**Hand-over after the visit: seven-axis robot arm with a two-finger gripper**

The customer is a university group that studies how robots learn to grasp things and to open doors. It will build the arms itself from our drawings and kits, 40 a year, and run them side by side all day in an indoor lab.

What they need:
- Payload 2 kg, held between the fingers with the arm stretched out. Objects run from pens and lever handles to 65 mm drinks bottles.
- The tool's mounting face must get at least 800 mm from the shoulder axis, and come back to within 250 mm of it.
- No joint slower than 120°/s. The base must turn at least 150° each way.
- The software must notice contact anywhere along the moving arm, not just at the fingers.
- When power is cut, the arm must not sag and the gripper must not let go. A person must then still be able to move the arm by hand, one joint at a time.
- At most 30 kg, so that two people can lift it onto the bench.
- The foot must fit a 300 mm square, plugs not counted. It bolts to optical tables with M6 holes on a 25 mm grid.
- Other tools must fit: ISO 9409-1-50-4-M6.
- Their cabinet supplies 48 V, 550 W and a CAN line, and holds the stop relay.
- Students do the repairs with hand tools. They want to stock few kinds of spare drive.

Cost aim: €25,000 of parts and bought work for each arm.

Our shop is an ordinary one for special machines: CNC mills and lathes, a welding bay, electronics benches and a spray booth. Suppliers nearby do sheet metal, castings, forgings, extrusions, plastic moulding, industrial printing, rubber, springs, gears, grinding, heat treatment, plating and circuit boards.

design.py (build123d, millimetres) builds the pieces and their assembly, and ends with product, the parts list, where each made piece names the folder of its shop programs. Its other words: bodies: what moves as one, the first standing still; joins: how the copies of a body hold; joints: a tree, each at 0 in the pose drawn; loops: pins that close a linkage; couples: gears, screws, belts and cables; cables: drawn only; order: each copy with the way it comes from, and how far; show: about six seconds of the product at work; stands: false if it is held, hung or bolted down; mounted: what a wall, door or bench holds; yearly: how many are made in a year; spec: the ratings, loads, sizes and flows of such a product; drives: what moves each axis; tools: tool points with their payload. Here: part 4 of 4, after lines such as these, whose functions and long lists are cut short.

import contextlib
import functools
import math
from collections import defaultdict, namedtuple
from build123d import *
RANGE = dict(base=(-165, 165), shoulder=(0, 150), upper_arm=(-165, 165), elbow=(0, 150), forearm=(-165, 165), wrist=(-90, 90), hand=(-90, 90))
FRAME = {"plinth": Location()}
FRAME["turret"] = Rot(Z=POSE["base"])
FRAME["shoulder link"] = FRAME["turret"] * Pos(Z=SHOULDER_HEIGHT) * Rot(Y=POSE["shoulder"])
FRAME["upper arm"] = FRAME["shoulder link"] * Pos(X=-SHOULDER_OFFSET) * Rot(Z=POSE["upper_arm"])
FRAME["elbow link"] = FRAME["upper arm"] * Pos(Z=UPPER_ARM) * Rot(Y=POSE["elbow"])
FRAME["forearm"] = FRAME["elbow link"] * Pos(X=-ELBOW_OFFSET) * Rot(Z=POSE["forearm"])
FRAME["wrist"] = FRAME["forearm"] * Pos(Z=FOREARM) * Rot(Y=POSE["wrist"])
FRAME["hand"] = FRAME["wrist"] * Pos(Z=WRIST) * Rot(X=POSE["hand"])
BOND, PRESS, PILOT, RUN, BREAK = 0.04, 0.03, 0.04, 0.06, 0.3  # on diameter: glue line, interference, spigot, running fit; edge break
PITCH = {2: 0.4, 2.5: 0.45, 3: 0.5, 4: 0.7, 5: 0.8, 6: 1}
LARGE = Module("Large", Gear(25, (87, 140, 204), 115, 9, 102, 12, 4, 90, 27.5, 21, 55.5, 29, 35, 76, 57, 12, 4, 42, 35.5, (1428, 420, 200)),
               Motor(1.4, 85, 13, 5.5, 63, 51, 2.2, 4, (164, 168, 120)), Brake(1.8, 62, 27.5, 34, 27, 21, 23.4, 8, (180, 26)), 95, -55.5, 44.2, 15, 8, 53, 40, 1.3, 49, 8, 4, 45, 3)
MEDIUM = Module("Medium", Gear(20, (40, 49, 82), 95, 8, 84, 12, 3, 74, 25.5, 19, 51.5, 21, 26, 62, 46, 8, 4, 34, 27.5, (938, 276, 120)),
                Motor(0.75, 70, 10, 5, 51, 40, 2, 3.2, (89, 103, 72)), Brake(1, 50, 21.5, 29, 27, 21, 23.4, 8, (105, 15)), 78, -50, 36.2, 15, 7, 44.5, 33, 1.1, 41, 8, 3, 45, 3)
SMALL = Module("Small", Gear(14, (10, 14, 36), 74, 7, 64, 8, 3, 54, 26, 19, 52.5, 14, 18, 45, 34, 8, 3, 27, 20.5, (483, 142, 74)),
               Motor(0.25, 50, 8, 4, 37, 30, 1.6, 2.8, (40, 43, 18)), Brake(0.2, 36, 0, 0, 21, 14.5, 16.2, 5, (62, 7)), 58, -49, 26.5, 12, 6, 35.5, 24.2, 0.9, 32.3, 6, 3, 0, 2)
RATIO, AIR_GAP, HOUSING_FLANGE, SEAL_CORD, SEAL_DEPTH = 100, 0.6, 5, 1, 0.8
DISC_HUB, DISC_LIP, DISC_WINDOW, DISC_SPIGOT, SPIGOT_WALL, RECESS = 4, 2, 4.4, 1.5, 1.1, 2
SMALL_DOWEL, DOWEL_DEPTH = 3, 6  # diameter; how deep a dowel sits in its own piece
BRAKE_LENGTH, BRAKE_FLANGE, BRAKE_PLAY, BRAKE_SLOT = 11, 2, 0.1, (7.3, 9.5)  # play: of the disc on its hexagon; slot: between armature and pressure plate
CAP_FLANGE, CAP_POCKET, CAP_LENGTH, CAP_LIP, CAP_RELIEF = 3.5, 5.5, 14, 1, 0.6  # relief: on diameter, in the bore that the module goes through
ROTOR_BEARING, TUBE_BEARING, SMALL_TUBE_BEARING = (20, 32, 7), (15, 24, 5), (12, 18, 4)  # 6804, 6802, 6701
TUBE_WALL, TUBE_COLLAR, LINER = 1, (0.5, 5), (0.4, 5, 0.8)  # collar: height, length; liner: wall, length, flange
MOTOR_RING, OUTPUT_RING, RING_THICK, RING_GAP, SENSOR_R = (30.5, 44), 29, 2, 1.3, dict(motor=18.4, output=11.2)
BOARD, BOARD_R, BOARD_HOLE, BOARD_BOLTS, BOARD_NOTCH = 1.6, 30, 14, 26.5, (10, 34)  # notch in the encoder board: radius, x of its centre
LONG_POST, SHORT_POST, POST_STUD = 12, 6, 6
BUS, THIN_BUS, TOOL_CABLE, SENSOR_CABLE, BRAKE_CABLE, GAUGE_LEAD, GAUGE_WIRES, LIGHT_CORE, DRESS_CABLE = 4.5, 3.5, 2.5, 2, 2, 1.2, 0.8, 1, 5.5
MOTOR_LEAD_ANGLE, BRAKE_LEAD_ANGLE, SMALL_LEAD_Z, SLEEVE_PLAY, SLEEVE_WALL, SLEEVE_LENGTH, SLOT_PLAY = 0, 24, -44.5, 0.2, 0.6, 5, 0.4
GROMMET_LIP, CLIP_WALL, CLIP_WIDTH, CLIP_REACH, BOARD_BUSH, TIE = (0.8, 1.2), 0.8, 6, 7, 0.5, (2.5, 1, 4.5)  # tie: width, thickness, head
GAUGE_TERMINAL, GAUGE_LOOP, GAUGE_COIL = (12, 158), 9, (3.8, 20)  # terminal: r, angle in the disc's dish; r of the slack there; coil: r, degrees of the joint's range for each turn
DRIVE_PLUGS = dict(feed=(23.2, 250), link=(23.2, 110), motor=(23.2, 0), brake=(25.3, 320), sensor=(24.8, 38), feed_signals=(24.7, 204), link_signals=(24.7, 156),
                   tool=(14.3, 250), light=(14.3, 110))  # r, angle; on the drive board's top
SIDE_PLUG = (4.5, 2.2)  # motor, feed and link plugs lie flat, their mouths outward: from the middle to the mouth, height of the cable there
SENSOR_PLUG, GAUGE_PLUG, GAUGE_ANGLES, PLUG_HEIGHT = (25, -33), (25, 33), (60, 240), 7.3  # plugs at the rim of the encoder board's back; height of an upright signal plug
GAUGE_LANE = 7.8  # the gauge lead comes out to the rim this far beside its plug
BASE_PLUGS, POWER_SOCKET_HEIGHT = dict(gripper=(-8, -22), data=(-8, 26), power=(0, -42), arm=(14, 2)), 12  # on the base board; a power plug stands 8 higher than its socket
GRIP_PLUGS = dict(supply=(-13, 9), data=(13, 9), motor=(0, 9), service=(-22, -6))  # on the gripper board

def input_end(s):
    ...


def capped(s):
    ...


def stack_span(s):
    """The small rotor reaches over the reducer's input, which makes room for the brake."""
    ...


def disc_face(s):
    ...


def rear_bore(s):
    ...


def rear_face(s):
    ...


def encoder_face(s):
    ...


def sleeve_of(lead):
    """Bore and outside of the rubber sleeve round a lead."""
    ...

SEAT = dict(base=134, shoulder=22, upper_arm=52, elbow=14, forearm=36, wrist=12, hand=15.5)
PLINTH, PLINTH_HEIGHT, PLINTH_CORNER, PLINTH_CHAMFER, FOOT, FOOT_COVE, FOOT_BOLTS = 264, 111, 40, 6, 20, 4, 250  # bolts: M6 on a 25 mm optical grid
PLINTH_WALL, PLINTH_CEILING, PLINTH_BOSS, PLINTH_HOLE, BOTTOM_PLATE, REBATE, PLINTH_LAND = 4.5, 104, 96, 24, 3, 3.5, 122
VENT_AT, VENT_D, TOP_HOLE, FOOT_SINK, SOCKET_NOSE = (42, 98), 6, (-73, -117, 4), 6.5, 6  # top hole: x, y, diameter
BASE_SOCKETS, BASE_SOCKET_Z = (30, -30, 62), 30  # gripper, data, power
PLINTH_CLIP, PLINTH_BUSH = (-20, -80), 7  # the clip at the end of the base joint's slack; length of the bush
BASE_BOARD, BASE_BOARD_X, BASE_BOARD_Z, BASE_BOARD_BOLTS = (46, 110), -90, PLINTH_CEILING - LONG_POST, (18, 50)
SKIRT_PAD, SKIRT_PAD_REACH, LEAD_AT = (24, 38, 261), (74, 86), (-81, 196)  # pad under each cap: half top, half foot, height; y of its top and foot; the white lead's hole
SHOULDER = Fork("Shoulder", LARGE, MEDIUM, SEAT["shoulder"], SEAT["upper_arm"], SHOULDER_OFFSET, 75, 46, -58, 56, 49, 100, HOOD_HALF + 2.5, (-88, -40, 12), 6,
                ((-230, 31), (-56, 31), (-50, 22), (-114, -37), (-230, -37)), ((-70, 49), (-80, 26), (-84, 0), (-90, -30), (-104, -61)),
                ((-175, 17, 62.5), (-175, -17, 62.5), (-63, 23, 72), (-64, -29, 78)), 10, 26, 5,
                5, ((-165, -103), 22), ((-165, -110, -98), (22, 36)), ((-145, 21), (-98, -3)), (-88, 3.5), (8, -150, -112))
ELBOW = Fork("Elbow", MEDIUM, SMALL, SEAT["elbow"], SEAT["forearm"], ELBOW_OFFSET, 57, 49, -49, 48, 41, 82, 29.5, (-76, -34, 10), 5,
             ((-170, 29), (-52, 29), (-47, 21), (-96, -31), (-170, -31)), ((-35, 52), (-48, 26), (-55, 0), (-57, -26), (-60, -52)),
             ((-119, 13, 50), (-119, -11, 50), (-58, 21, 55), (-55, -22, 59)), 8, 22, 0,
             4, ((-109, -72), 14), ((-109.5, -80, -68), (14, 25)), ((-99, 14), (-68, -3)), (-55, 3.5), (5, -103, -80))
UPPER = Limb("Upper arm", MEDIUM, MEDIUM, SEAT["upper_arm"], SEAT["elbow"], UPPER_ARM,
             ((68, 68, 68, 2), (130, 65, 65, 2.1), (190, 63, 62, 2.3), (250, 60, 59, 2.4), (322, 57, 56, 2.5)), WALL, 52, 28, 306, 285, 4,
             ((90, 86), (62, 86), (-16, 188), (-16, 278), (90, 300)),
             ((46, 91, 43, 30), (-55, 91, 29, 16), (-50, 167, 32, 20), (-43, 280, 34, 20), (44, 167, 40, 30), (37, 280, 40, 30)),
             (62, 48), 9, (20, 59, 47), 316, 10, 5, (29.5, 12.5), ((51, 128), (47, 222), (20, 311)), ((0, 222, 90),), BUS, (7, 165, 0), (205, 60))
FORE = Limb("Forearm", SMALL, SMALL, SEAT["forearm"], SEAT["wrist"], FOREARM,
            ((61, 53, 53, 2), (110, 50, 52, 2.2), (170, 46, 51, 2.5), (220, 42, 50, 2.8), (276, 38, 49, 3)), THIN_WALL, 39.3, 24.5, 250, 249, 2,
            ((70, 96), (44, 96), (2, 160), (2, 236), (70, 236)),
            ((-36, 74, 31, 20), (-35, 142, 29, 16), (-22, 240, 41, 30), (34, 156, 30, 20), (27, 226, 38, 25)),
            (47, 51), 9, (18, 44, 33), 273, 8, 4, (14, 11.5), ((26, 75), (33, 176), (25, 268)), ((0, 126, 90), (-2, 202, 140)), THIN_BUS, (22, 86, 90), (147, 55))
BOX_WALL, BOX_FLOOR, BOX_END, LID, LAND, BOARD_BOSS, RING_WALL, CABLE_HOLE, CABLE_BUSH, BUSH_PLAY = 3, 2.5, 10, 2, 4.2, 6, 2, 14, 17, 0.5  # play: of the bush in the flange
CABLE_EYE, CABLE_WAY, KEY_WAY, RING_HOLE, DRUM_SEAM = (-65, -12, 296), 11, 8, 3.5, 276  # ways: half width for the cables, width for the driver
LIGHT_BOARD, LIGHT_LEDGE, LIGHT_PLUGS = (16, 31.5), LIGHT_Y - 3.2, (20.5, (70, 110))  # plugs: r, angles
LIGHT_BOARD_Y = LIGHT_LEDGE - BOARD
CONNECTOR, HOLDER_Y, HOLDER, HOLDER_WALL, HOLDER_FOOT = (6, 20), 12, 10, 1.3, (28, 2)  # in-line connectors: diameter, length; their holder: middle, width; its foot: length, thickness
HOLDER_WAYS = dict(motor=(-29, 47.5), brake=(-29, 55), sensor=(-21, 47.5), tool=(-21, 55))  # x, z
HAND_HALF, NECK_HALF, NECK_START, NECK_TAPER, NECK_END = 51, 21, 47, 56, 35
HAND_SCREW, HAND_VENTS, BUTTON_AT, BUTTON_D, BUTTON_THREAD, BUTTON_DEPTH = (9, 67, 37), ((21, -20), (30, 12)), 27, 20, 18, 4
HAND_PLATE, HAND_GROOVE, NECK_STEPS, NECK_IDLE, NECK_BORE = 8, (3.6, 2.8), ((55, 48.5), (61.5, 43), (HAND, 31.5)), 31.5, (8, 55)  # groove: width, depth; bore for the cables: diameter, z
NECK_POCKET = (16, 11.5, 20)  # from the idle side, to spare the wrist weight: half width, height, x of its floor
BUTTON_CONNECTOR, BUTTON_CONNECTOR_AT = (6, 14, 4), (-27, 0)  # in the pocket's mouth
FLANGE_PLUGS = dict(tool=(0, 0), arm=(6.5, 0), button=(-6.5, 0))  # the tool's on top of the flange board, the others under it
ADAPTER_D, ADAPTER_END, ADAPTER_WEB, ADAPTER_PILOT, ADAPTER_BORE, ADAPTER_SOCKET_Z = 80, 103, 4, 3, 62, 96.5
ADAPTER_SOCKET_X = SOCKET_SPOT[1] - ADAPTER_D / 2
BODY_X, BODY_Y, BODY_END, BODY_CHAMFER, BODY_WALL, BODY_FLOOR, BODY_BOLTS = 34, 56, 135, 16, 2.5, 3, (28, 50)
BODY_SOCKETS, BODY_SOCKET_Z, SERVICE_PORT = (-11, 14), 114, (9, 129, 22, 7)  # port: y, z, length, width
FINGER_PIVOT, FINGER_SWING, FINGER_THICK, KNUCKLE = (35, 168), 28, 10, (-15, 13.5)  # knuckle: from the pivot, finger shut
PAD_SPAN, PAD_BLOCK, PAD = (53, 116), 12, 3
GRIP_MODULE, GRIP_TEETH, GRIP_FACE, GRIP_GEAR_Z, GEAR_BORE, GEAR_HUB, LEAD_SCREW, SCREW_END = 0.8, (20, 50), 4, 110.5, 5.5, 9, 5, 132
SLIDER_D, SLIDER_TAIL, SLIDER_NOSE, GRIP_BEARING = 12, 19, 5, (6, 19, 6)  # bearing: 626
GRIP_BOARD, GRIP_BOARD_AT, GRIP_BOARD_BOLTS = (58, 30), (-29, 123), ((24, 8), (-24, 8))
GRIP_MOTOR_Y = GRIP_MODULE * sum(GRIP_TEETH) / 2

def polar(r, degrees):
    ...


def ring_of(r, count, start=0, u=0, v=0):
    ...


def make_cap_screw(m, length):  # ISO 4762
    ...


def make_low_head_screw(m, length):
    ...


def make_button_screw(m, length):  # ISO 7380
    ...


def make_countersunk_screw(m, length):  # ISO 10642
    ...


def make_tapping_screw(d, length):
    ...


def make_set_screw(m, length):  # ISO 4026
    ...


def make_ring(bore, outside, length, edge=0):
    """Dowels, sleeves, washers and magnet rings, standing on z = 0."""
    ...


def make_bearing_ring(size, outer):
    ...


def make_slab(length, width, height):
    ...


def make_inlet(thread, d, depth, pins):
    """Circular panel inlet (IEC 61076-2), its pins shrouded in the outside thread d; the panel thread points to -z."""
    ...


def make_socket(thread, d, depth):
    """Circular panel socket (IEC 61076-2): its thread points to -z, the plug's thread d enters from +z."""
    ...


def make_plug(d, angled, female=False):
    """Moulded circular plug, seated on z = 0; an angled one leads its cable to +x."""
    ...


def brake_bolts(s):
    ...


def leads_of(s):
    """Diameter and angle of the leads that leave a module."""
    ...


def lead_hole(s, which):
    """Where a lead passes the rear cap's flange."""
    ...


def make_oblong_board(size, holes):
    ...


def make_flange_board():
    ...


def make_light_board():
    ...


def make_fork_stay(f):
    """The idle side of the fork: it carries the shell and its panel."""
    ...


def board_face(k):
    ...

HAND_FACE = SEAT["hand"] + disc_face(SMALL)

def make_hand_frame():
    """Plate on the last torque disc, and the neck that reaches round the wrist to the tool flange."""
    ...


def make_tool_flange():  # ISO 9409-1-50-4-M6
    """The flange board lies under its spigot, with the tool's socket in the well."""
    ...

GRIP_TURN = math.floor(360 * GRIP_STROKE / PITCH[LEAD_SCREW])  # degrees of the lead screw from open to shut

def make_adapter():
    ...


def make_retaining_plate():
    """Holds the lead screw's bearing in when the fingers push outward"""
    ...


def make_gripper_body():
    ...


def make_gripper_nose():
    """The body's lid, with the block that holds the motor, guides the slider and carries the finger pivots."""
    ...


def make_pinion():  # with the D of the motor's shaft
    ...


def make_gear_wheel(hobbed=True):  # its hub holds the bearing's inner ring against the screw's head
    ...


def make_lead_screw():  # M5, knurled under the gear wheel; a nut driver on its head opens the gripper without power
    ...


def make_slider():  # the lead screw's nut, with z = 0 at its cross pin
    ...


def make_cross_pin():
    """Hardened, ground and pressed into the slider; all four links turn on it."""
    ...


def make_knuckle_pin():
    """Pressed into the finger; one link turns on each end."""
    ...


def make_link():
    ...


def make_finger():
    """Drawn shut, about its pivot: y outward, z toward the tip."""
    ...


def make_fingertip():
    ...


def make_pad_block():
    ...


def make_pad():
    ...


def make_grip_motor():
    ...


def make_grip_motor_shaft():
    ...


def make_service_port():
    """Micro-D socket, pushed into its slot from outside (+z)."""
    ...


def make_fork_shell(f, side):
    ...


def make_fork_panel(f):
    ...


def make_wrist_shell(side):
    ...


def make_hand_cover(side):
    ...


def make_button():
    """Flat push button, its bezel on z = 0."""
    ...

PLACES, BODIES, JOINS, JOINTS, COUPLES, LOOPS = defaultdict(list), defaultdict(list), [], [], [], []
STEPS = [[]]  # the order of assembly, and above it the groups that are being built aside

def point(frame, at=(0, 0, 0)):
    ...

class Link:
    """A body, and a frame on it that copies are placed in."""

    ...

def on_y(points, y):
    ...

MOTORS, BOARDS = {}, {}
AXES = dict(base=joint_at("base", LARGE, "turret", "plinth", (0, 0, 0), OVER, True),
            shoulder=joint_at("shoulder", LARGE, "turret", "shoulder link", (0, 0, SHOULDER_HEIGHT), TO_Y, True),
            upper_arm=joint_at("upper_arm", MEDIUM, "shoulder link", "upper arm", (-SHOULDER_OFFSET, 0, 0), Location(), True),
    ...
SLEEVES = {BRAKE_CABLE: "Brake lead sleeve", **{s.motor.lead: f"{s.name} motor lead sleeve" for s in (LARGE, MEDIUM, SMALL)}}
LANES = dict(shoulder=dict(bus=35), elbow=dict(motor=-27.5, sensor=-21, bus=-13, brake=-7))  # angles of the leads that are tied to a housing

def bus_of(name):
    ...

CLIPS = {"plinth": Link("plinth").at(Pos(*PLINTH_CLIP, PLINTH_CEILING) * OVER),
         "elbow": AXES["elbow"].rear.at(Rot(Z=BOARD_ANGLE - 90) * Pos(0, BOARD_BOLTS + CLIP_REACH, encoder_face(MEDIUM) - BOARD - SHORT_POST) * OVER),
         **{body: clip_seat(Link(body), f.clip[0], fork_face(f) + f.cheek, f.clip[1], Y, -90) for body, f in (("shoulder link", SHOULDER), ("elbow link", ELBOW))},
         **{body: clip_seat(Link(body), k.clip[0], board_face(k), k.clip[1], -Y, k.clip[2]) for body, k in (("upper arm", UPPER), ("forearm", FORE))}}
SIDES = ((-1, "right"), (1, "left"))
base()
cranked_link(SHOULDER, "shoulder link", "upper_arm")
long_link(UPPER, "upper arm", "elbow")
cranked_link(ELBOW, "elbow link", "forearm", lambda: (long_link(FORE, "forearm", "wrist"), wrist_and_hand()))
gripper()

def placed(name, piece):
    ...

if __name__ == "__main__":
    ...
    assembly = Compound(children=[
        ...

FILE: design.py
        *placed("Light board", make_light_board()),  # Light board
        *placed("Wrist shell left", make_wrist_shell(1)),  # Wrist shell left
        *placed("Hand frame", make_hand_frame()),  # Hand frame
        *placed("Hand cover front", make_hand_cover(1)),  # Hand cover front
        *placed("Hand cover rear", make_hand_cover(-1)),  # Hand cover rear
        *placed("Button", make_button()),  # Button
        *placed("Button nut", make_ring(BUTTON_THREAD, BUTTON_THREAD + 3, 2, BREAK)),  # Button nut
        *placed("Button connector", make_slab(*BUTTON_CONNECTOR)),  # Button connector
        *placed("Tool flange", make_tool_flange()),  # Tool flange
        *placed("Flange board", make_flange_board()),  # Flange board
        *placed("Elbow stay", make_fork_stay(ELBOW)),  # Elbow stay
        *placed("Elbow panel", make_fork_panel(ELBOW)),  # Elbow panel
        *placed("Elbow shell right", make_fork_shell(ELBOW, -1)),  # Elbow shell right
        *placed("Elbow shell left", make_fork_shell(ELBOW, 1)),  # Elbow shell left
        *placed("Adapter", make_adapter()),  # Adapter
        *placed("Adapter screw, thread lock", make_button_screw(6, 12)),  # Adapter screw, thread lock
        *placed("Gripper body", make_gripper_body()),  # Gripper body
        *placed("Retaining plate", make_retaining_plate()),  # Retaining plate
        *placed("Lead screw", make_lead_screw()),  # Lead screw
        *placed("Gear wheel", make_gear_wheel()),  # Gear wheel
        *placed("M8 socket", make_socket(8, 8, 7)),  # M8 socket
        *placed("Gripper inlet", make_inlet(8, 8, 7, 3)),  # Gripper inlet
        *placed("Gripper board", make_oblong_board(GRIP_BOARD, GRIP_BOARD_BOLTS)),  # Gripper board
        *placed("Service port", make_service_port()),  # Service port
        *placed("Gripper nose", make_gripper_nose()),  # Gripper nose
        *placed("Grip motor", make_grip_motor()),  # Grip motor
        *placed("Grip motor shaft", make_grip_motor_shaft()),  # Grip motor shaft
        *placed("Pinion", make_pinion()),  # Pinion
        *placed("Motor set screw, thread lock", make_set_screw(4, 12)),  # Motor set screw, thread lock
        *placed("Slider", make_slider()),  # Slider
        *placed("Cross pin", make_cross_pin()),  # Cross pin
        *placed("Finger", make_finger()),  # Finger
        *placed("Knuckle pin", make_knuckle_pin()),  # Knuckle pin
        *placed("Fingertip", make_fingertip()),  # Fingertip
        *placed("Upper pad block", make_pad_block()),  # Upper pad block
        *placed("Pad", make_pad()),  # Pad
        *placed("Lower pad block", make_pad_block()),  # Lower pad block
        *placed("Link", make_link()),  # Link
        *placed("Link screw, thread lock", make_button_screw(3, 6)),  # Link screw, thread lock
        *placed("Green plug", make_plug(8, True, female=True)),  # Green plug
        *placed("Angled plug", make_plug(8, True)),  # Angled plug
        *placed("M12 plug", make_plug(12, False)),  # M12 plug
        *placed("Bearing 626 inner ring", make_bearing_ring(GRIP_BEARING, False)),  # Bearing 626 inner ring
        *placed("Bearing 626 outer ring", make_bearing_ring(GRIP_BEARING, True)),  # Bearing 626 outer ring
        *placed("Bearing 6701 inner ring", make_bearing_ring(SMALL_TUBE_BEARING, False)),  # Bearing 6701 inner ring
        *placed("Bearing 6701 outer ring", make_bearing_ring(SMALL_TUBE_BEARING, True)),  # Bearing 6701 outer ring
        *placed("Bearing 6802 inner ring", make_bearing_ring(TUBE_BEARING, False)),  # Bearing 6802 inner ring
        *placed("Bearing 6802 outer ring", make_bearing_ring(TUBE_BEARING, True)),  # Bearing 6802 outer ring
        *placed("Bearing 6804 inner ring", make_bearing_ring(ROTOR_BEARING, False)),  # Bearing 6804 inner ring
        *placed("Bearing 6804 outer ring", make_bearing_ring(ROTOR_BEARING, True)),  # Bearing 6804 outer ring
        *placed("Button screw M3x6", make_button_screw(3, 6)),  # Button screw M3x6
        *placed("Button screw M3x8", make_button_screw(3, 8)),  # Button screw M3x8
        *placed("Button screw M3x10", make_button_screw(3, 10)),  # Button screw M3x10
        *placed("Button screw M3x12", make_button_screw(3, 12)),  # Button screw M3x12
        *placed("Button screw M3x16", make_button_screw(3, 16)),  # Button screw M3x16
        *placed("Button screw M3x20", make_button_screw(3, 20)),  # Button screw M3x20
        *placed("Button screw M3x25", make_button_screw(3, 25)),  # Button screw M3x25
        *placed("Button screw M3x30", make_button_screw(3, 30)),  # Button screw M3x30
        *placed("Cap screw M2.5x6", make_cap_screw(2.5, 6)),  # Cap screw M2.5x6
        *placed("Cap screw M2.5x8", make_cap_screw(2.5, 8)),  # Cap screw M2.5x8
        *placed("Cap screw M3x8", make_cap_screw(3, 8)),  # Cap screw M3x8
        *placed("Cap screw M3x10", make_cap_screw(3, 10)),  # Cap screw M3x10
        *placed("Cap screw M3x12", make_cap_screw(3, 12)),  # Cap screw M3x12
        *placed("Cap screw M3x16", make_cap_screw(3, 16)),  # Cap screw M3x16
        *placed("Cap screw M3x20", make_cap_screw(3, 20)),  # Cap screw M3x20
        *placed("Cap screw M4x10", make_cap_screw(4, 10)),  # Cap screw M4x10
        *placed("Cap screw M4x12", make_cap_screw(4, 12)),  # Cap screw M4x12
        *placed("Cap screw M4x16", make_cap_screw(4, 16)),  # Cap screw M4x16
        *placed("Cap screw M4x25", make_cap_screw(4, 25)),  # Cap screw M4x25
        *placed("Cap screw M5x14", make_cap_screw(5, 14)),  # Cap screw M5x14
        *placed("Cap screw M5x16", make_cap_screw(5, 16)),  # Cap screw M5x16
        *placed("Countersunk screw M3x8", make_countersunk_screw(3, 8)),  # Countersunk screw M3x8
        *placed("Countersunk screw M3x25", make_countersunk_screw(3, 25)),  # Countersunk screw M3x25
        *placed("Countersunk screw M4x12", make_countersunk_screw(4, 12)),  # Countersunk screw M4x12
        *placed("Countersunk screw M4x16", make_countersunk_screw(4, 16)),  # Countersunk screw M4x16
        *placed("Countersunk screw M4x30", make_countersunk_screw(4, 30)),  # Countersunk screw M4x30
        *placed("Countersunk screw M5x12", make_countersunk_screw(5, 12)),  # Countersunk screw M5x12
        *placed("Dowel 3x10", make_ring(0, SMALL_DOWEL, 10, BREAK)),  # Dowel 3x10
        *placed("Dowel 4x12", make_ring(0, 4, 12, BREAK)),  # Dowel 4x12
        *placed("Dowel 4x22", make_ring(0, 4, 22, BREAK)),  # Dowel 4x22
        *placed("Dowel 6x10", make_ring(0, 6, 10, BREAK)),  # Dowel 6x10
        *placed("Low head screw", make_low_head_screw(2.5, 6)),  # Low head screw
        *placed("Tapping screw 2.9x25", make_tapping_screw(2.9, 25)),  # Tapping screw 2.9x25
        *placed("Washer M3", make_ring(3.2, 7, 0.5)),  # Washer M3
    ])

# ================================================================ product
ALUMINIUM, STEEL, WHITE, GREY = "aluminium 6061-T6", "alloy steel 42CrMo4", "#e4e2e0 paint", "#6f6a66 paint"


def made(material, finish, *names):
    return {name: {"folder": name.lower().replace(" ", "_"), "material": material, "finish": finish} for name in names}


def bought(what, finish, material, grams, *threads):
    return {"bought": what, "finish": finish, "material": material, "grams": grams, **({"threads": list(threads)} if threads else {})}


def thread(male, d, pitch, start, length):
    return {"male": male, "d": d, "pitch": pitch, "from": list(start), "to": [*start[:2], start[2] + length]}


def module_pieces(s):
    g, m, size = s.gear, s.motor, s.name
    reducer = f"strain wave reducer size {g.size}, {'standard' if s is MEDIUM else 'high-torque'} series, with crossed roller bearing, {RATIO} to 1, {g.torques[0]} N m rated, {g.torques[1]} mean, {g.torques[2]} peak, hollow shaft {g.bore}"
    motor = f"frameless brushless motor {m.od} x {m.stack}, rotor bore {m.bore}, {m.torque} N m, 48 V"
    return {f"{size} reducer housing": bought(reducer, "steel", "steel", g.grams[0]),
            f"{size} reducer output": bought(reducer, "steel", "steel", g.grams[1], *[thread(False, g.out_m, PITCH[g.out_m], (*p, g.out), -1.5 * g.out_m - 1) for p in ring_of(g.out_pcd / 2, g.out_count)]),
            f"{size} reducer input": bought(reducer, "steel", "steel", g.grams[2], *[thread(False, 3, PITCH[3], (*p, input_end(s)), 4.8) for p in ring_of(g.in_pcd / 2, 6)]),
            f"{size} stator stack": bought(motor, "blackened steel", "steel", m.grams[0]),
            f"{size} stator windings": bought(motor, "copper", "copper", m.grams[1]),
            f"{size} motor rotor": bought(motor, "steel", "steel", m.grams[2]),
            f"{size} O-ring": {"bought": f"ORING {g.body}x{SEAL_CORD}"},
            **made(ALUMINIUM, "aluminium", f"{size} housing", f"{size} cable tube", *[f"{size} rear cap"] * capped(s)),
            **made("aluminium 7075-T6", "aluminium", f"{size} rotor shaft"), **made(STEEL, "blackened steel", f"{size} stop block")}


def brake_pieces(s):
    brake = f"flat spring-applied hollow-shaft brake {s.brake.torque} N m, 24 V, {6 if capped(s) else 4} W, hexagon bore {s.brake.flats}, {s.brake.d} x {BRAKE_LENGTH}" + ", flanged" * (not capped(s))
    return {f"{s.name} brake body": bought(brake, "blackened steel", "steel", s.brake.grams[0], *[thread(False, 3, PITCH[3], (*p, 0), 6.5) for p in brake_bolts(s) if capped(s)]),
            f"{s.name} brake disc": bought(brake, "steel", "steel", s.brake.grams[1])}


STANDARDS = {"Cap screw": "ISO4762", "Button screw": "ISO7380", "Countersunk screw": "ISO10642", "Tapping screw": "TAPPING", "Dowel": "ISO2338", "Washer": "ISO7089"}
GRIP_DRIVE = "planetary gear motor 16 x 42, 24 V, 6.6 to 1, 1500 rpm running light, 0.08 N m, 0.1 N m at its current limit, with encoder"
PIECES = {
    **made(ALUMINIUM, "aluminium", "Plinth", "Turret deck", "Turret wall", "Shoulder bulkhead", "Wrist cheek", "Wrist block", "Hand frame", "Tool flange", "Encoder hub", "Small encoder hub",
           "Adapter", "Gripper body", "Gripper nose", "Link", *[f"{f.name} {part}" for f in (SHOULDER, ELBOW) for part in ("cheek", "block", "stay")], "Upper arm frame", "Forearm frame"),
    **made("aluminium 5052-H32", "aluminium", "Bottom plate", "Upper arm lid", "Forearm lid", "Retaining plate"),
    **made(ALUMINIUM, "black anodised", "Upper arm flange", "Forearm flange"),
    **made("PA12", WHITE, "Shoulder throat", "Elbow throat", "Wrist cap", "Hand cover front", "Hand cover rear", "Fingertip",
           *[f"{kind} {which}" for kind in ("Skirt", "Hood", "Shoulder shell", "Upper arm shell", "Elbow shell", "Forearm shell", "Wrist shell") for _, which in SIDES]),
    **made("PA12", GREY, "Shoulder panel", "Upper arm panel", "Elbow panel", "Forearm panel"),

    **{name: {"folder": "pad_block", "material": "PA12", "finish": finish} for name, finish in (("Upper pad block", "black paint"), ("Lower pad block", GREY))},
    **made("resin", "#8f8fff plastic", "Light ring"), **made("rubber NBR", "black rubber", "Pad", "Stop buffer", "Small stop buffer"), **made("PA12", "white plastic", "Connector holder"),
    **made("stainless steel 303", "stainless steel", "Finger", "Lead screw", "Knuckle pin"), **made("stainless steel 420", "stainless steel", "Cross pin"),
    **made("phosphor bronze", "bronze", "Slider"), **made("brass C360", "brass", "Gear wheel", "Pinion"),
    **made("FR4", "green", "Base board", "Drive board", "Encoder board", "Light board", "Flange board", "Gripper board"),
    **module_pieces(LARGE), **module_pieces(MEDIUM), **module_pieces(SMALL), **brake_pieces(LARGE), **brake_pieces(MEDIUM), **brake_pieces(SMALL),
    **made(STEEL, "blackened steel", "Large torque disc", "Medium torque disc", "Small torque disc", "Wide stop block"),
    "Motor encoder ring": bought("axial nonius encoder ring 44 x 30.5 x 2, steel-backed, 32 and 31 pole pairs, poles 2.0", "dark grey plastic", "ferrite", 9),
    **{name: bought(f"axial nonius encoder ring {OUTPUT_RING} x {s.tube} x 2, steel-backed, 32 and 31 pole pairs, poles 1.28", "dark grey plastic", "ferrite", 6)
       for name, s in (("Output encoder ring", LARGE), ("Small output encoder ring", SMALL))},
    **{name: bought(f"flanged nylon edge bush for a {s.tube} x {TUBE_WALL} tube", "white plastic", "PA6", 0.1) for name, s in (("Tube liner", LARGE), ("Small tube liner", SMALL))},
    "Strain gauge": bought("foil strain gauge, shear half bridge, 1000 ohm", "#c88a2a plastic", "polyimide", 0.01),
    "Gauge terminal": bought("bondable solder terminal strip, 4 pads", "#c88a2a plastic", "polyimide", 0.02),
    **{name: bought(f"slit rubber grommet sleeve {sleeve_of(d)[1]} x {sleeve_of(d)[0]:g} x {SLEEVE_LENGTH}", "black rubber", "rubber", 0.03) for d, name in SLEEVES.items()},
    **{name: bought(f"slit rubber grommet for a {BOARD_HOLE} mm hole in a {BOARD} mm panel, cable {d}", "black rubber", "rubber", 0.8) for name, d in (("Board grommet", BUS), ("Small board grommet", THIN_BUS))},
    **{name: bought(f"flanged nylon edge bush {d} x {length}", "white plastic", "PA6", grams)
       for name, d, length, grams in (("Board bush", BOARD_HOLE, BOARD, 0.07), ("Cable bush", CABLE_HOLE, CABLE_BUSH, 0.45), ("Plinth bush", PLINTH_HOLE, PLINTH_BUSH, 0.35))},
    **{name: bought(f"nylon P-clip for a {d} mm cable and an M3 screw", "white plastic", "PA6", 0.2) for name, d in (("Cable clip", BUS), ("Small cable clip", THIN_BUS))},
    **{name: bought(f"cable tie {TIE[0]} x {length}, nylon, 80 N", "black plastic", "PA6", grams) for name, length, grams in (("Large cable tie", 370, 0.95), ("Medium cable tie", 300, 0.8))},
    "Low head screw": bought("ultra-low head socket screw M2.5 x 6, head 4.5 x 1", "stainless steel", "stainless steel 304", 0.3, thread(True, 2.5, PITCH[2.5], (0, 0, 0), -6)),
    "Adapter screw, thread lock": {"bought": "ISO7380 M6x12"}, "Link screw, thread lock": {"bought": "ISO7380 M3x6"}, "Motor set screw, thread lock": {"bought": "ISO4026 M4x12"},
    **{name: bought(f"hexagon standoff M2.5 x {length}, male-female", "brass", "brass", length / 6, thread(True, 2.5, PITCH[2.5], (0, 0, 0), -POST_STUD), thread(False, 2.5, PITCH[2.5], (0, 0, length), -5))
       for name, length in (("Long post", LONG_POST), ("Short post", SHORT_POST))},
    # No two outside connectors of different use mate with each other, and whatever is live when it is unplugged has female contacts.
    **{name: bought(f"panel socket M12, female, {kind}", "nickel", "brass", 18, thread(True, 16, 1.5, (0, 0, 0), -10), thread(False, 12, 1, (0, 0, SOCKET_NOSE), -5))
       for name, kind in (("Data socket", "A-coded, 5 pins, 60 V, 4 A"), ("Gripper supply socket", "T-coded, 4 pins, 63 V, 12 A"))},
    "Power inlet": bought("panel connector M12, male, L-coded, 4 pins, 63 V, 16 A", "nickel", "brass", 18, thread(True, 16, 1.5, (0, 0, 0), -10)),  # its M12 thread takes the cabinet's cable
    "Gripper inlet": bought("panel connector M8, male, 3 pins, 60 V, 3 A", "nickel", "brass", 5, thread(True, 8, 0.5, (0, 0, 0), -7), thread(True, 8, 1, (0, 0, SOCKET_NOSE), 4.5)),
    "M8 socket": bought("panel socket M8, female, A-coded, 4 pins, 30 V, 3 A", "nickel", "brass", 5, thread(True, 8, 0.5, (0, 0, 0), -7), thread(False, 8, 1, (0, 0, SOCKET_NOSE), -5)),
    # the cabinet's power and data cables bring their own plugs
    "M12 plug": bought("moulded plug M12, male, T-coded, 4 pins, straight", "black plastic", "TPU", 14, thread(True, 12, 1, (0, 0, 0), -4.5)),
    "Green plug": bought("moulded plug M8, female, 3 pins, angled", "#1f8a55 plastic", "TPU", 6, thread(False, 8, 1, (0, 0, 0), 4.9)),
    "Angled plug": bought("moulded plug M8, male, A-coded, 4 pins, angled", "black plastic", "TPU", 6, thread(True, 8, 1, (0, 0, 0), -4.5)),
    **{f"{which} connector": bought(f"in-line plug and socket {CONNECTOR[0]} x {CONNECTOR[1]}, keyed and latched, {poles}", "black plastic", "PBT", 1)
       for which, poles in (("Motor", "3 poles, 60 V, 5 A"), ("Brake", "2 poles, 60 V, 3 A"), ("Sensor", "8 poles, 30 V, 1 A"))},
    "Button connector": bought("wire-to-wire plug and socket, 1.25 pitch, keyed and latched, 2 poles, 50 V, 1 A", "white plastic", "PBT", 0.4),
    "Service port": bought("Micro-D socket, 9 pins, potted", "black plastic", "PBT", 2),
    "Button": bought("flat push button 18 mm, 24 V, 50 mA", "dark grey plastic", "PA6", 4, thread(True, BUTTON_THREAD, 0.75, (0, 0, 0), -BUTTON_DEPTH)),
    "Button nut": bought("ring nut M18 x 0.75", "nickel", "brass", 1.5, thread(False, BUTTON_THREAD, 0.75, (0, 0, 0), 2)),
    "Grip motor": bought(GRIP_DRIVE, "steel", "steel", 44), "Grip motor shaft": bought(GRIP_DRIVE, "steel", "steel", 0.9),
    **{name: {"bought": "BEARING " + name.split()[1]} for name in PLACES if name.startswith("Bearing")},
    **{f"Bearing 6701 {ring} ring": bought("thin section ball bearing 6701, 12 x 18 x 4, shielded", "steel", "bearing steel 100Cr6", grams) for ring, grams in (("inner", 1), ("outer", 2))},
    **{name: {"bought": standard + name[len(kind):], **({"finish": "stainless steel"} if kind == "Button screw" else {})} for kind, standard in STANDARDS.items() for name in PLACES if name.startswith(kind)},
}

PIECES["Lead screw"]["threads"] = [thread(True, LEAD_SCREW, PITCH[LEAD_SCREW], (0, 0, SCREW_END), GRIP_GEAR_Z + GRIP_FACE + 2 - SCREW_END)]
PIECES["Slider"]["threads"] = [thread(False, LEAD_SCREW, PITCH[LEAD_SCREW], (0, 0, -SLIDER_TAIL), SLIDER_TAIL - 3)]

# joint: peak N m at the drive's current limit, degrees a second. The rated torque is the reducer's
RATINGS = {"base": (157, 120), "shoulder": (157, 120), "upper arm": (82, 150), "elbow": (82, 150), "forearm": (28, 180), "wrist": (28, 180), "hand": (28, 200)}


def cable(d, *runs, finish="black rubber", bend=3.2):
    """A cable round the corners of its runs, each (link, points), with bends of so many diameters where there is room."""
    path = [(link.body, Vector(point(link.frame, p))) for link, points in runs for p in points]
    legs = [b[1] - a[1] for a, b in zip(path, path[1:])]
    need = [0, *[bend * d * math.tan(math.radians(a.get_angle(b) / 2)) for a, b in zip(legs, legs[1:])], 0]
    through = [(*path[0], legs[0])]
    for k, (body, here) in enumerate(path[1:-1], 1):
        back, on = legs[k - 1], legs[k]
        reach = need[k] * min(1, 0.97 * back.length / (need[k - 1] + need[k] + 1e-6), 0.97 * on.length / (need[k] + need[k + 1] + 1e-6))
        through += [(body, here - back.normalized() * reach, back), (body, here + on.normalized() * reach, on)] if reach > 0.2 else [(body, here, on)]
    through.append((*path[-1], legs[-1]))
    return {"d": d, "finish": finish, "through": [[body, [round(c, 2) for c in at], [round(c, 3) for c in way.normalized()]] for body, at, way in through]}


def backward(*runs):
    return [(link, points[::-1]) for link, points in reversed(runs)]


def plug(name, which, *heights):
    """A run straight over an upright plug of a drive board."""
    return BOARDS[name], [(*polar(*DRIVE_PLUGS[which]), BOARD + PLUG_HEIGHT + h) for h in heights]


def flat_plug(name, which, *reaches):
    """A run straight out of a flat plug's mouth."""
    r, angle = DRIVE_PLUGS[which]
    return BOARDS[name], [(*polar(r + SIDE_PLUG[0] + out, angle), BOARD + SIDE_PLUG[1]) for out in (0, *reaches)]


def on_output(name):
    """The driven link, in the module's frame as drawn."""
    joint = AXES[name]
    return Link(joint.out.body, joint.rear.frame)


def in_tube(name, u=0, v=0):
    """Two runs through a joint's cable tube, from its back to its output."""
    s = AXES[name].module
    return (AXES[name].rear, [(u, v, encoder_face(s) + 12)]), (on_output(name), [(u, v, s.gear.out - 4)])


def into_tube(name):
    """From a stacked board's link plug in a wide bow to its middle, and through its joint."""
    (r, angle), bend = DRIVE_PLUGS["link"], 3.15 * bus_of(name)
    bow, high = r + SIDE_PLUG[0] + bend, BOARD + GROMMET_LIP[1] + bend + 0.5
    aside = math.sqrt((2 * bend) ** 2 - (high - BOARD - SIDE_PLUG[1]) ** 2)
    return flat_plug(name, "link", bend), (BOARDS[name].at(Rot(Z=angle)), [(bow, aside, high), (bow - 1.6 * bend, aside, high), (0, 0, high)]), *in_tube(name)


def in_clip(name, *along, d=BUS):
    """A straight run through a clip."""
    return CLIPS[name], [(x, 0, CLIP_WALL + d / 2) for x in along]


def on_housing(name, which, d, *heights):
    """A straight run along a housing, under its ties."""
    return AXES[name].rear, [(*polar((AXES[name].module.sleeve + d) / 2, LANES[name][which]), z) for z in heights]


def round_joint(name, *points):
    """A run through (r, angle, z) about a module."""
    return AXES[name].rear, [(*polar(r, angle), z) for r, angle, z in points]


def over_plug(k, name, which, y):
    return plug(name, which, 0, board_face(k) - BOARD - PLUG_HEIGHT - y)


def to_the_elbow(which, d, y, end):
    """Through the way in the upper arm's box at y, and along the elbow's housing to z = end."""
    lane = on_housing("elbow", which, d, y - SEAT["elbow"], end)
    x = point(FRAME["upper arm"].inverse() * lane[0].frame, lane[1][0])[0]
    return (ON["upper arm"], [(x, y, UPPER.box_end - 24)]), lane


def to_the_wrist(y, angle, end):
    """Through the ways in the forearm's box at y, and along the wrist's motor at an angle to z = end."""
    r = SMALL.disc_r - LANE
    return (ON["forearm"], [(-polar(r, angle)[1] * 0.8, y, FORE.box_end - z) for z in (22, 5)]), round_joint("wrist", (r, angle, y - SEAT["wrist"]), (r, angle, end))


def terminal(name, which):
    """The last run of a motor's or brake's lead: through the rear cap's flange, or the small housing's wall."""
    s, angle = AXES[name].module, leads_of(AXES[name].module)[which][1]
    if not capped(s):
        return AXES[name].rear, [(*polar(r, angle), SMALL_LEAD_Z) for r in (rear_bore(s) / 2 + 3, (s.brake.d if which == "brake" else s.motor.od - 8) / 2)]
    inside = [(*lead_hole(s, which), stack_span(s)[0] - s.motor.overhang)] if which == "motor" else [*[(*lead_hole(s, which), s.end + z) for z in (-1.2, 1.4)], (*polar(s.brake.d / 2, angle + 12), s.end + 1.4)]
    return AXES[name].rear, [(*lead_hole(s, which), s.end - CAP_FLANGE - 1), *inside]


def over_hole(name, which, z):
    return AXES[name].rear, [(*lead_hole(AXES[name].module, which), z)]


def sensor_terminal(name, *radii):
    return BOARDS[name + " encoder"], [(*polar(r, SENSOR_PLUG[1]), -SOCKET_MOUTH) for r in (*radii, SENSOR_PLUG[0] + 2)]


def gauge_lead(name):
    """From the terminal on the disc once round its dish, and in a coil round the bus to the encoder board's rim: the joint's turn only winds the coil a little.
    The wrist's tube is too full for the coil, and its turn is short."""
    s, _, rear, out, _ = AXES[name]
    (r, share), loop, floor, back = GAUGE_COIL, GAUGE_LOOP, s.gear.out + DISC_HUB, encoder_face(s) - BOARD - GAUGE_LEAD
    dish, board, top, mouth = out.at(Rot(Z=GAUGE_TERMINAL[1])), rear.at(Rot(Z=GAUGE_PLUG[1])), floor + 3, GAUGE_PLUG[0] + 3.5
    if name == "wrist":
        coil = [(dish, [(r, 0, top)])]
    else:
        u, v, _ = point(board.frame.inverse() * dish.frame, (1, 0, 0))
        start = math.degrees(math.atan2(v, u))
        sweep = (start - 90) % 360 + 360 * ((RANGE[name][1] - RANGE[name][0]) // share)
        count = round(sweep / 90)
        corner, shares = r / math.cos(math.radians(sweep / count / 2)), [(k + 0.5) / count for k in range(count)]
        coil = [(Link((out if t < 0.5 else rear).body, board.frame), [(*polar(corner, start - sweep * t), top + (back + 8 - top) * k / (count - 1))]) for k, t in enumerate(shares)]
    return cable(GAUGE_LEAD, (dish, [(GAUGE_TERMINAL[0] - 1.2, 0, floor + 0.9), (loop, -loop, floor + 2), (-loop, -loop, floor + 2), (-loop, loop, top), (r, loop, top)]), *coil,
                 (board, [(*polar(r, 30), back), (14, GAUGE_LANE, back), (mouth + 4, GAUGE_LANE, back), (mouth + 4, 0, back), (mouth, 0, back)]), finish="red plastic")


def joint_leads(name):
    """The gauges' wires, bonded to the disc, and their screened lead; and where the drive board is stacked on the joint, its motor, brake and encoder leads."""
    s, _, rear, out, stacked = AXES[name]
    face, over, floor, (r, middle), leads = encoder_face(s), disc_face(s) + 1, s.gear.out + DISC_HUB + 0.7, GAUGE_TERMINAL, [gauge_lead(name)]
    for side, angle in zip((-1, 1), GAUGE_ANGLES):
        gap = angle + 90 / s.gear.out_count * (2 if s is LARGE else 0.7)  # between two screw heads
        way = ((s.window + DISC_WINDOW / 2, angle, over - 0.3), (s.gear.out_pcd / 2 + 4, gap, over), (r, gap, floor + 1), (r + 2.5, middle + 40 * side, floor), (r + 0.8, middle + 5 * side, floor))
        leads.append(cable(GAUGE_WIRES, (out, [(*polar(*p[:2]), p[2]) for p in way]), finish="red plastic"))
    if stacked:
        top = face - 2 * BOARD - SHORT_POST
        for which, start, z, finish in (("motor", flat_plug(name, "motor"), top - SIDE_PLUG[1], "black rubber"), ("brake", plug(name, "brake", 0, PLUG_BOW), top - PLUG_HEIGHT - PLUG_BOW, "blue plastic")):
            d, angle = leads_of(s)[which]
            outside = polar(BOARD_R + 2.5 * d, angle)
            down = [(*outside, face + 5), (*lead_hole(s, which), rear_face(s) + 5)] if capped(s) else [(*outside, SMALL_LEAD_Z)]
            leads.append(cable(d, start, (rear, [(*outside, z), *down]), terminal(name, which), finish=finish))
        leads.append(cable(SENSOR_CABLE, plug(name, "sensor", 0, PLUG_BOW), (rear, [(*polar(37.5, SENSOR_PLUG[1]), top - PLUG_HEIGHT - PLUG_BOW)]), sensor_terminal(name, 37.5), finish="grey plastic"))
    return leads


def through_the_wrist(y, angle, u, v):
    """From the forearm through the notch of the wrist's encoder board, close over its back, through the tube at (u, v) and out over the cheek."""
    return *to_the_wrist(y, angle, SMALL_BACK), (AXES["wrist"].rear, [(u, v, SMALL_BACK)]), *in_tube("wrist", u, v), (on_output("wrist"), [(u, v, OVER_CHEEK - SEAT["wrist"])])


def in_holder(which, *along):
    """A straight run through the connector holder."""
    x, z = HOLDER_WAYS[which]
    return ON["wrist"], [(x, y, z) for y in along]


def to_the_holder(which, angle):
    """Over the wrist's cheek at an angle, and down to the end of a connector."""
    return (ON["wrist"], on_y([polar(31, angle)], OVER_CHEEK)), in_holder(which, OVER_CHEEK - 2.6, HOLDER_Y + CONNECTOR[1] / 2)


def light_plug(side, which, shift):
    """Out of a light board's plug and under the ring, toward the hand."""
    r, angle = LIGHT_PLUGS[0], LIGHT_PLUGS[1][which]
    way = ((r + 2, LIGHT_BOARD_Y - SOCKET_MOUTH), (30, LIGHT_BOARD_Y - SOCKET_MOUTH), (33, 47), (40, 46.5))
    return ON["wrist"], [(polar(out, angle)[0] + shift, side * y, polar(out, angle)[1]) for out, y in way]


def button_connector(side):
    """Out of one end of the button's connector."""
    return ON["hand"], [(BUTTON_CONNECTOR_AT[0], side * BUTTON_CONNECTOR[1] / 2, BUTTON_LEAD_Z), (BUTTON_CONNECTOR_AT[0], side * 13.5, BUTTON_LEAD_Z + 2)]


def under_flange(which):
    """From the neck's pocket up into a plug of the flange board."""
    return BOARDS["flange"], [(*FLANGE_PLUGS[which], -PLUG_HEIGHT - h) for h in (9, 0)]


CORES = ((0.6, "red plastic"), (-0.6, "black plastic"))
HANGING = 40  # bend of a free cable, in diameters
ON = {body: Link(body) for body in FRAME}
LANE, SOCKET_MOUTH, OVER_CHEEK = 1.3, 1.5, 46.6  # leads along a motor lie this far inside its disc's rim; a flat signal socket's mouth over its board; y of the leads on the wrist's cheek
PLUG_BOW = 6.5  # a lead turns this far over an upright plug
SMALL_BOARD_BACK = encoder_face(SMALL) - BOARD
SMALL_BACK = SMALL_BOARD_BACK - 2.1  # the leads that cross the wrist's encoder board, over 2 clear of the light board
CONNECTOR_END, BUTTON_LEAD_Z = HOLDER_Y - CONNECTOR[1] / 2, NECK_BORE[1] - (NECK_POCKET[1] - BUTTON_CONNECTOR[2]) / 2
CABLES = [
    *[lead for name in AXES for lead in joint_leads(name)],
    # sockets to the base board, and the bus from board to board: fine-stranded cores loose in a braided sleeve, plugged after threading, drawn as one cable
    *[cable(BUS, (ON["plinth"], [(10 - PLINTH / 2, y, BASE_SOCKET_Z), (BASE_BOARD_X + BASE_PLUGS[which][0], y, BASE_SOCKET_Z)]),
            (BOARDS["plinth"], [(*BASE_PLUGS[which], 36), (*BASE_PLUGS[which], BOARD + (POWER_SOCKET_HEIGHT if which == "power" else PLUG_HEIGHT))]))
      for which, y in zip(("gripper", "data", "power"), BASE_SOCKETS)],
    # The bus is gripped on both sides of each joint. At a roll joint a loop in the plinth or the limb leaves over 460 free between grommet and clip: under 360 degrees of twist a metre.
    cable(BUS, (BOARDS["plinth"], [(*BASE_PLUGS["arm"], BOARD + POWER_SOCKET_HEIGHT), (*BASE_PLUGS["arm"], 50)]), (ON["plinth"], [(-58, -40, 42)]), in_clip("plinth", -30, 25),
          (ON["plinth"], [(90, -70, 60), (90, 50, 35), (0, 0, 35)]), *backward(*into_tube("base"))),
    cable(BUS, flat_plug("base", "feed", 15), (ON["turret"], [(-52, -27, 227), (-34, -3, 227)]), on_housing("shoulder", "bus", BUS, -25, -62),
          round_joint("shoulder", (44, 38, -76), (44, 70, -93)), *backward(flat_plug("shoulder", "feed", 21))),
    cable(BUS, *into_tube("shoulder"), (ON["shoulder link"], [(0, 66, 0)]), in_clip("shoulder link", 59, -29), (ON["shoulder link"], [(-132, 44, -4), (-152, 44, -12)]), *backward(flat_plug("upper_arm", "feed", 19))),
    cable(BUS, *into_tube("upper_arm"), (ON["upper arm"], [(0, 0, 112), (-32, -15, 135), (-32, -15, 212), (36, -15, 212), (36, 8, 116)]), in_clip("upper arm", 49, -17), *backward(flat_plug("elbow", "feed"))),
    cable(BUS, flat_plug("elbow", "link", 10), (ON["upper arm"], [(-26, 0, 268)]), *to_the_elbow("bus", BUS, -5, -56), round_joint("elbow", (37, -10, -72)), in_clip("elbow", 14, -19),
          round_joint("elbow", (20.5, 139, encoder_face(MEDIUM) - BOARD - SHORT_POST - CLIP_WALL - BUS / 2), (0, 0, encoder_face(MEDIUM) - 4)), *in_tube("elbow"),
          (ON["elbow link"], [(0, 52, 0)]), in_clip("elbow link", 28, -28), (ON["elbow link"], [(-97, 36, -1), (-138, 33, 0), (-138, 33, -27)]), *backward(flat_plug("forearm", "feed", 15))),
    cable(THIN_BUS, *into_tube("forearm"), (ON["forearm"], [(0, 0, 89), (-26, -15, 112), (-26, -15, 230), (22, -15, 230), (22, -15, 135), (34, -5, 108)]), in_clip("forearm", 15, -15, d=THIN_BUS),
          *backward(flat_plug("wrist", "feed"))),
    cable(THIN_BUS, flat_plug("wrist", "link", 5.5), (ON["forearm"], [(-25.5, 5, 163.5), (25, 5, 164)]), *backward(flat_plug("hand", "feed", 7.3))),
    # the elbow's, wrist's and hand's drive boards lie in the limbs; the ties that lace their leads to frame, encoder board and cheek are left out
    cable(MEDIUM.motor.lead, flat_plug("elbow", "motor", 8), (ON["upper arm"], [(27, 0, 262)]), *to_the_elbow("motor", MEDIUM.motor.lead, -6, -66), over_hole("elbow", "motor", -66), terminal("elbow", "motor")),
    cable(BRAKE_CABLE, over_plug(UPPER, "elbow", "brake", -10), *to_the_elbow("brake", BRAKE_CABLE, -10, -62), round_joint("elbow", (38, 12, -62)), over_hole("elbow", "brake", -62), terminal("elbow", "brake"), finish="blue plastic"),
    cable(SENSOR_CABLE, over_plug(UPPER, "elbow", "sensor", -6), *to_the_elbow("sensor", SENSOR_CABLE, -6, -70), sensor_terminal("elbow", 38), finish="grey plastic"),
    cable(SMALL.motor.lead, flat_plug("wrist", "motor", 9.5), (ON["forearm"], [(20, -11.5, 164), (0, -11.5, 236)]), *to_the_wrist(-14, MOTOR_LEAD_ANGLE, SMALL_LEAD_Z), terminal("wrist", "motor")),
    cable(BRAKE_CABLE, over_plug(FORE, "wrist", "brake", -7), (ON["forearm"], [(-5, -11.5, 150), (-11, -11.5, 236)]), *to_the_wrist(-14, BRAKE_LEAD_ANGLE, SMALL_LEAD_Z), terminal("wrist", "brake"), finish="blue plastic"),
    cable(SENSOR_CABLE, over_plug(FORE, "wrist", "sensor", -7.5), (ON["forearm"], [(12, -7.5, 200), (14, -11.5, 216), (14, -11.5, 236)]), *to_the_wrist(-14, SENSOR_PLUG[1], SMALL_BOARD_BACK - SOCKET_MOUTH),
          sensor_terminal("wrist"), finish="grey plastic"),
    # the hand joint's leads part at the connectors in the wrist, which pass the wrist's tube
    cable(SMALL.motor.lead, flat_plug("hand", "motor", 4), *through_the_wrist(-5, 9, -0.9, 2.2), *to_the_holder("motor", 131)),
    cable(SMALL.motor.lead, in_holder("motor", CONNECTOR_END, -25.5), round_joint("hand", (36, MOTOR_LEAD_ANGLE, SMALL_LEAD_Z)), terminal("hand", "motor")),
    cable(BRAKE_CABLE, over_plug(FORE, "hand", "brake", -6.5), *through_the_wrist(-7, 4.5, 0.8, 0.2), *to_the_holder("brake", 125), finish="blue plastic"),
    cable(BRAKE_CABLE, in_holder("brake", CONNECTOR_END), round_joint("hand", (37.5, BRAKE_LEAD_ANGLE, SMALL_LEAD_Z)), terminal("hand", "brake"), finish="blue plastic"),
    cable(SENSOR_CABLE, over_plug(FORE, "hand", "sensor", -8.5), *through_the_wrist(-9.5, -10, 0.6, -2.7), *to_the_holder("sensor", 115), finish="grey plastic"),
    cable(SENSOR_CABLE, in_holder("sensor", CONNECTOR_END, -31), round_joint("hand", *[(SMALL.disc_r - LANE, SENSOR_PLUG[1], z) for z in (HOLDER_WAYS["sensor"][0] - SEAT["hand"], SMALL_BOARD_BACK - SOCKET_MOUTH)]),
          sensor_terminal("hand"), finish="grey plastic"),
    # the last board's tool port to the flange board, and from there to the adapter's socket
    cable(TOOL_CABLE, over_plug(FORE, "hand", "tool", -8.5), (ON["forearm"], [(-16, -8.5, 230)]), *through_the_wrist(-9.5, -5, -2.2, -0.9), *to_the_holder("tool", 120), in_holder("tool", -19),
          round_joint("hand", (SMALL.disc_r - LANE, -8, HOLDER_WAYS["tool"][0] - SEAT["hand"]), (SMALL.disc_r - LANE, -8, SMALL_BACK), (0, 0, SMALL_BACK)), *in_tube("hand"),
          (ON["hand"], [(HAND_FACE + HAND_PLATE - 1.2, 0, z) for z in (0, NECK_BORE[1] + 2)]), under_flange("arm")),
    cable(TOOL_CABLE, (BOARDS["flange"], [(*FLANGE_PLUGS["tool"], BOARD + PLUG_HEIGHT)]), (ON["hand"], [(0, 0, ADAPTER_SOCKET_Z), (ADAPTER_SOCKET_X + 7, 0, ADAPTER_SOCKET_Z)])),
    # its light output: to the left light and on to the right one, with slack to lay each shell aside
    *[lead for shift, colour in CORES for lead in (
        cable(LIGHT_CORE, (BOARDS["hand"], [(*polar(DRIVE_PLUGS["light"][0] + shift, DRIVE_PLUGS["light"][1]), BOARD + PLUG_HEIGHT + h) for h in (0, 4.5)]), (ON["forearm"], [(-17 - shift, -3.9, 228)]),
              *through_the_wrist(-4, 14.5 + 2 * shift, 2.4 - shift, 1.9 + shift), (ON["wrist"], [(6 - shift, OVER_CHEEK, -20 - shift), (22 + shift, OVER_CHEEK, -14 - shift), (22 + shift, OVER_CHEEK, 12 + shift),
                                                                                             (shift, OVER_CHEEK, 26 + shift), (shift, OVER_CHEEK, 42 + shift)]), *backward(light_plug(1, 1, -shift)), finish=colour, bend=6),
        cable(LIGHT_CORE, light_plug(1, 0, shift), (ON["wrist"], [(33 + shift, 46.2, 40 - shift), (33 + shift, 28, 47), (33 + shift, -41, 47 + shift), (-16, -41, 46 + shift)]), *backward(light_plug(-1, 1, shift)), finish=colour))],
    # the button, with a loop in the neck to lay its cover aside
    cable(BRAKE_CABLE, (ON["hand"], [(BUTTON_DEPTH - HAND_HALF, 0, BUTTON_AT + 7), (-43.5, 0, 38), (-43.5, 0, 57), (-20, -4, 56), (-5, 0, 52), (14, 0, 52), (14, -13.5, 54)]), *backward(button_connector(-1)), finish="blue plastic"),
    cable(BRAKE_CABLE, button_connector(1), (ON["hand"], [(FLANGE_PLUGS["button"][0], 13.5, NECK_BORE[1])]), under_flange("button"), finish="blue plastic"),
    # inside the gripper
    *[cable(SENSOR_CABLE, (ON["hand"], [(x, BODY_Y - 7, BODY_SOCKET_Z), (x, 42, BODY_SOCKET_Z), (x, 42, 128)]), (BOARDS["grip"], [(*GRIP_PLUGS[which], BOARD + 3)])) for which, x in zip(("supply", "data"), BODY_SOCKETS)],
    cable(SENSOR_CABLE, (ON["hand"], [(9.3, GRIP_MOTOR_Y, 156), (9.3, GRIP_MOTOR_Y, 124), (9.3, -7, 124)]), (BOARDS["grip"], [(4, 15, BOARD + 3), (*GRIP_PLUGS["motor"], BOARD + 3)])),
    cable(BRAKE_CABLE, (ON["hand"], [(3 - BODY_X, *SERVICE_PORT[:2]), (-25, SERVICE_PORT[0], 127), (-19, -14, 128.5)]), (BOARDS["grip"], [(*GRIP_PLUGS["service"], BOARD + 3)])),
    # outside: the gripper's data lead, and its supply tied along the arm
    cable(3.5, (ON["hand"], [(-56.5, 10.7, 75), (-56.5, 19, 58), (-38, 42, 40), (0, 73, 48), (BODY_SOCKETS[1], 73, 70), (BODY_SOCKETS[1], 73, 90)]), bend=HANGING),

    cable(DRESS_CABLE, (ON["plinth"], [(-168, BASE_SOCKETS[0], BASE_SOCKET_Z), (-195, BASE_SOCKETS[0], BASE_SOCKET_Z), (-235, 10, 3), (-370, -25, 3), (-440, -10, 3), (-440, 60, 3), (-350, 70, 30), (-280, 60, 91),
                                       (-225, 50, 145), (-176, 30, 235), (-174, 10, 320), (-226, 0, 425)]),
          (ON["upper arm"], [(-142, 13, 4), (-132, 5, 89), (-88, -5, 188), (*CABLE_EYE[:2], 262), CABLE_EYE, (*CABLE_EYE[:2], 335), (-84, -22, 384), (-135, -45, 440), (-135, -70, 405), (-37, -98, 370), (37, -104, 367)]),
          (ON["forearm"], [(-85, -61, 89), (-70, -82, 165), (-63, -112, 230), (-62, -93, 292), (-66, -46, 322)]), (ON["hand"], [(-40, 64, 34), (BODY_SOCKETS[0], 73, 68), (BODY_SOCKETS[0], 73, 90)]), bend=HANGING),
    # the white cord that is looped over the elbow from the cable's eye
    cable(2, (ON["upper arm"], [(CABLE_EYE[0], CABLE_EYE[1] - 6.5, CABLE_EYE[2]), (-62, -30, 312)]), (ON["elbow link"], [(54, -76, -10), (28, -89, -10), (-25, -89, -28), (-50, -64, -51), (-73, -45, -53),
                                                                                                              (-157, -8, -59), (-165, -4, -30), (-160, -8, 11), (-160, -14, 53), (-139, -42, 58)]),
          (ON["forearm"], [(-53.5, 17, 71), (-53.5, 2, 91)]), finish="white plastic", bend=HANGING),
    cable(4, plug("base", "sensor", 16), (ON["turret"], [(10, -60, 238), (-60, -72, LEAD_AT[1]), (LEAD_AT[0], -76, LEAD_AT[1]), (LEAD_AT[0], -104, LEAD_AT[1]), (-101, -108, 176), (-116, -100, 135), (-118, -72, 120)]), finish="white plastic", bend=HANGING),
]

product = {
    "name": "Seven-axis robot arm",
    "yearly": 40,
    "pieces": PIECES,
    "bodies": dict(BODIES),
    "joins": JOINS,
    "joints": JOINTS,
    "couples": COUPLES,
    "loops": LOOPS,
    "drives": [*[{"joint": joint, "by": MOTORS[joint], "rated": AXES[joint.replace(" ", "_")].module.gear.torques[0], "peak": peak, "speed": speed, "brake": True} for joint, (peak, speed) in RATINGS.items()],
               {"joint": "grip", "by": MOTORS["grip"], "rated": 0.18, "peak": 0.22, "speed": 3600}],
    "tools": [{"on": "Gripper nose-1", "at": point(FRAME["hand"], (0, 0, FINGER_PIVOT[1] + sum(PAD_SPAN) / 2)), "payload_kg": 2}],  # midway between the shut pads
    # Rails, from the control cabinet (which has the braking resistor and the stop relay) by the power inlet. Each has a fuse, a surge diode and a damping capacitor on the base board, and runs along the bus to all seven drive boards:
    #   motors 48 V, 10 A shared by all drives, 9.5 A while the gripper moves (fuse 15 A); logic 48 V, 0.35 A (fuse 1 A); brakes 48 V, 0.8 A (fuse 1 A, and 0.5 A at each brake output).
    #   Their common return carries 11.2 A, on three 5.5 A contacts a pole; beyond the elbow link 7.3 A at most, on two.
    #   For the gripper the base board makes 24 V, 1 A from the brake supply (fuse 1 A) and 12 V, 50 mA from the logic rail; both go by the gripper supply socket and the outside cable.
    #   12 V, 5 V and 3.3 V are made on the drive boards from the logic rail. CAN runs from the data socket along the bus; its two terminators are in the cabinet and on the flange board.
    # The stop button cuts the motor and brake rails, so all seven brakes close and the grip motor stops, while all logic and encoders stay live. The cabinet's hold-to-run release button feeds the brake rail alone:
    #   the chosen joint then opens its brake and shorts its windings, so that it is moved by hand without drive power, and the gripper can be opened.
    # Each motor: the three half bridges of its drive board, by its motor cable; at peak 10 A on the large joints and 6.5 A on the medium (two contacts a phase), and 3.5 A on the small ones (one).
    # Each brake: that board's brake output, pulsed to 24 V, by a blue lead of its own. The wrist's two lights: the last board's light port (fuse 125 mA), 13 mA.
    # Each joint's two encoders, and its two gauges by their screened lead: its encoder board, by the grey lead to the drive board.
    # The gripper's CAN: the last board's tool port, the tool cable, the flange board and the data lead, which also carries the button.
    # Grip motor and its encoder: the gripper board's bridge, which rests once the self-locking screw has gripped.
    "cables": CABLES,
    "order": STEPS[0],
    "show": [{"move": {"base": -25, "shoulder": -22, "elbow": 12, "wrist": 15, "hand": 10}, "seconds": 1.2},
             {"move": {"base": 0, "shoulder": 4, "elbow": -9, "wrist": 0, "hand": -5}, "seconds": 1.2},
             {"move": {"grip": GRIP_TURN}, "seconds": 1.3},
             {"move": {"upper arm": 12, "forearm": -40, "wrist": -35, "hand": 15}, "seconds": 1},
             {"move": {"base": 45, "shoulder": -18, "upper arm": -20, "elbow": 10, "forearm": -10, "wrist": 20}, "seconds": 1.4},
             {"move": {"grip": 0}, "seconds": 1.3}],
    "stands": False,
    "mounted": ["Plinth-1"],
    "spec": {"grams": 27000, "volts": 48, "watts": 550, "mates": [["Tool flange-1", "PCD 50"]]},
}
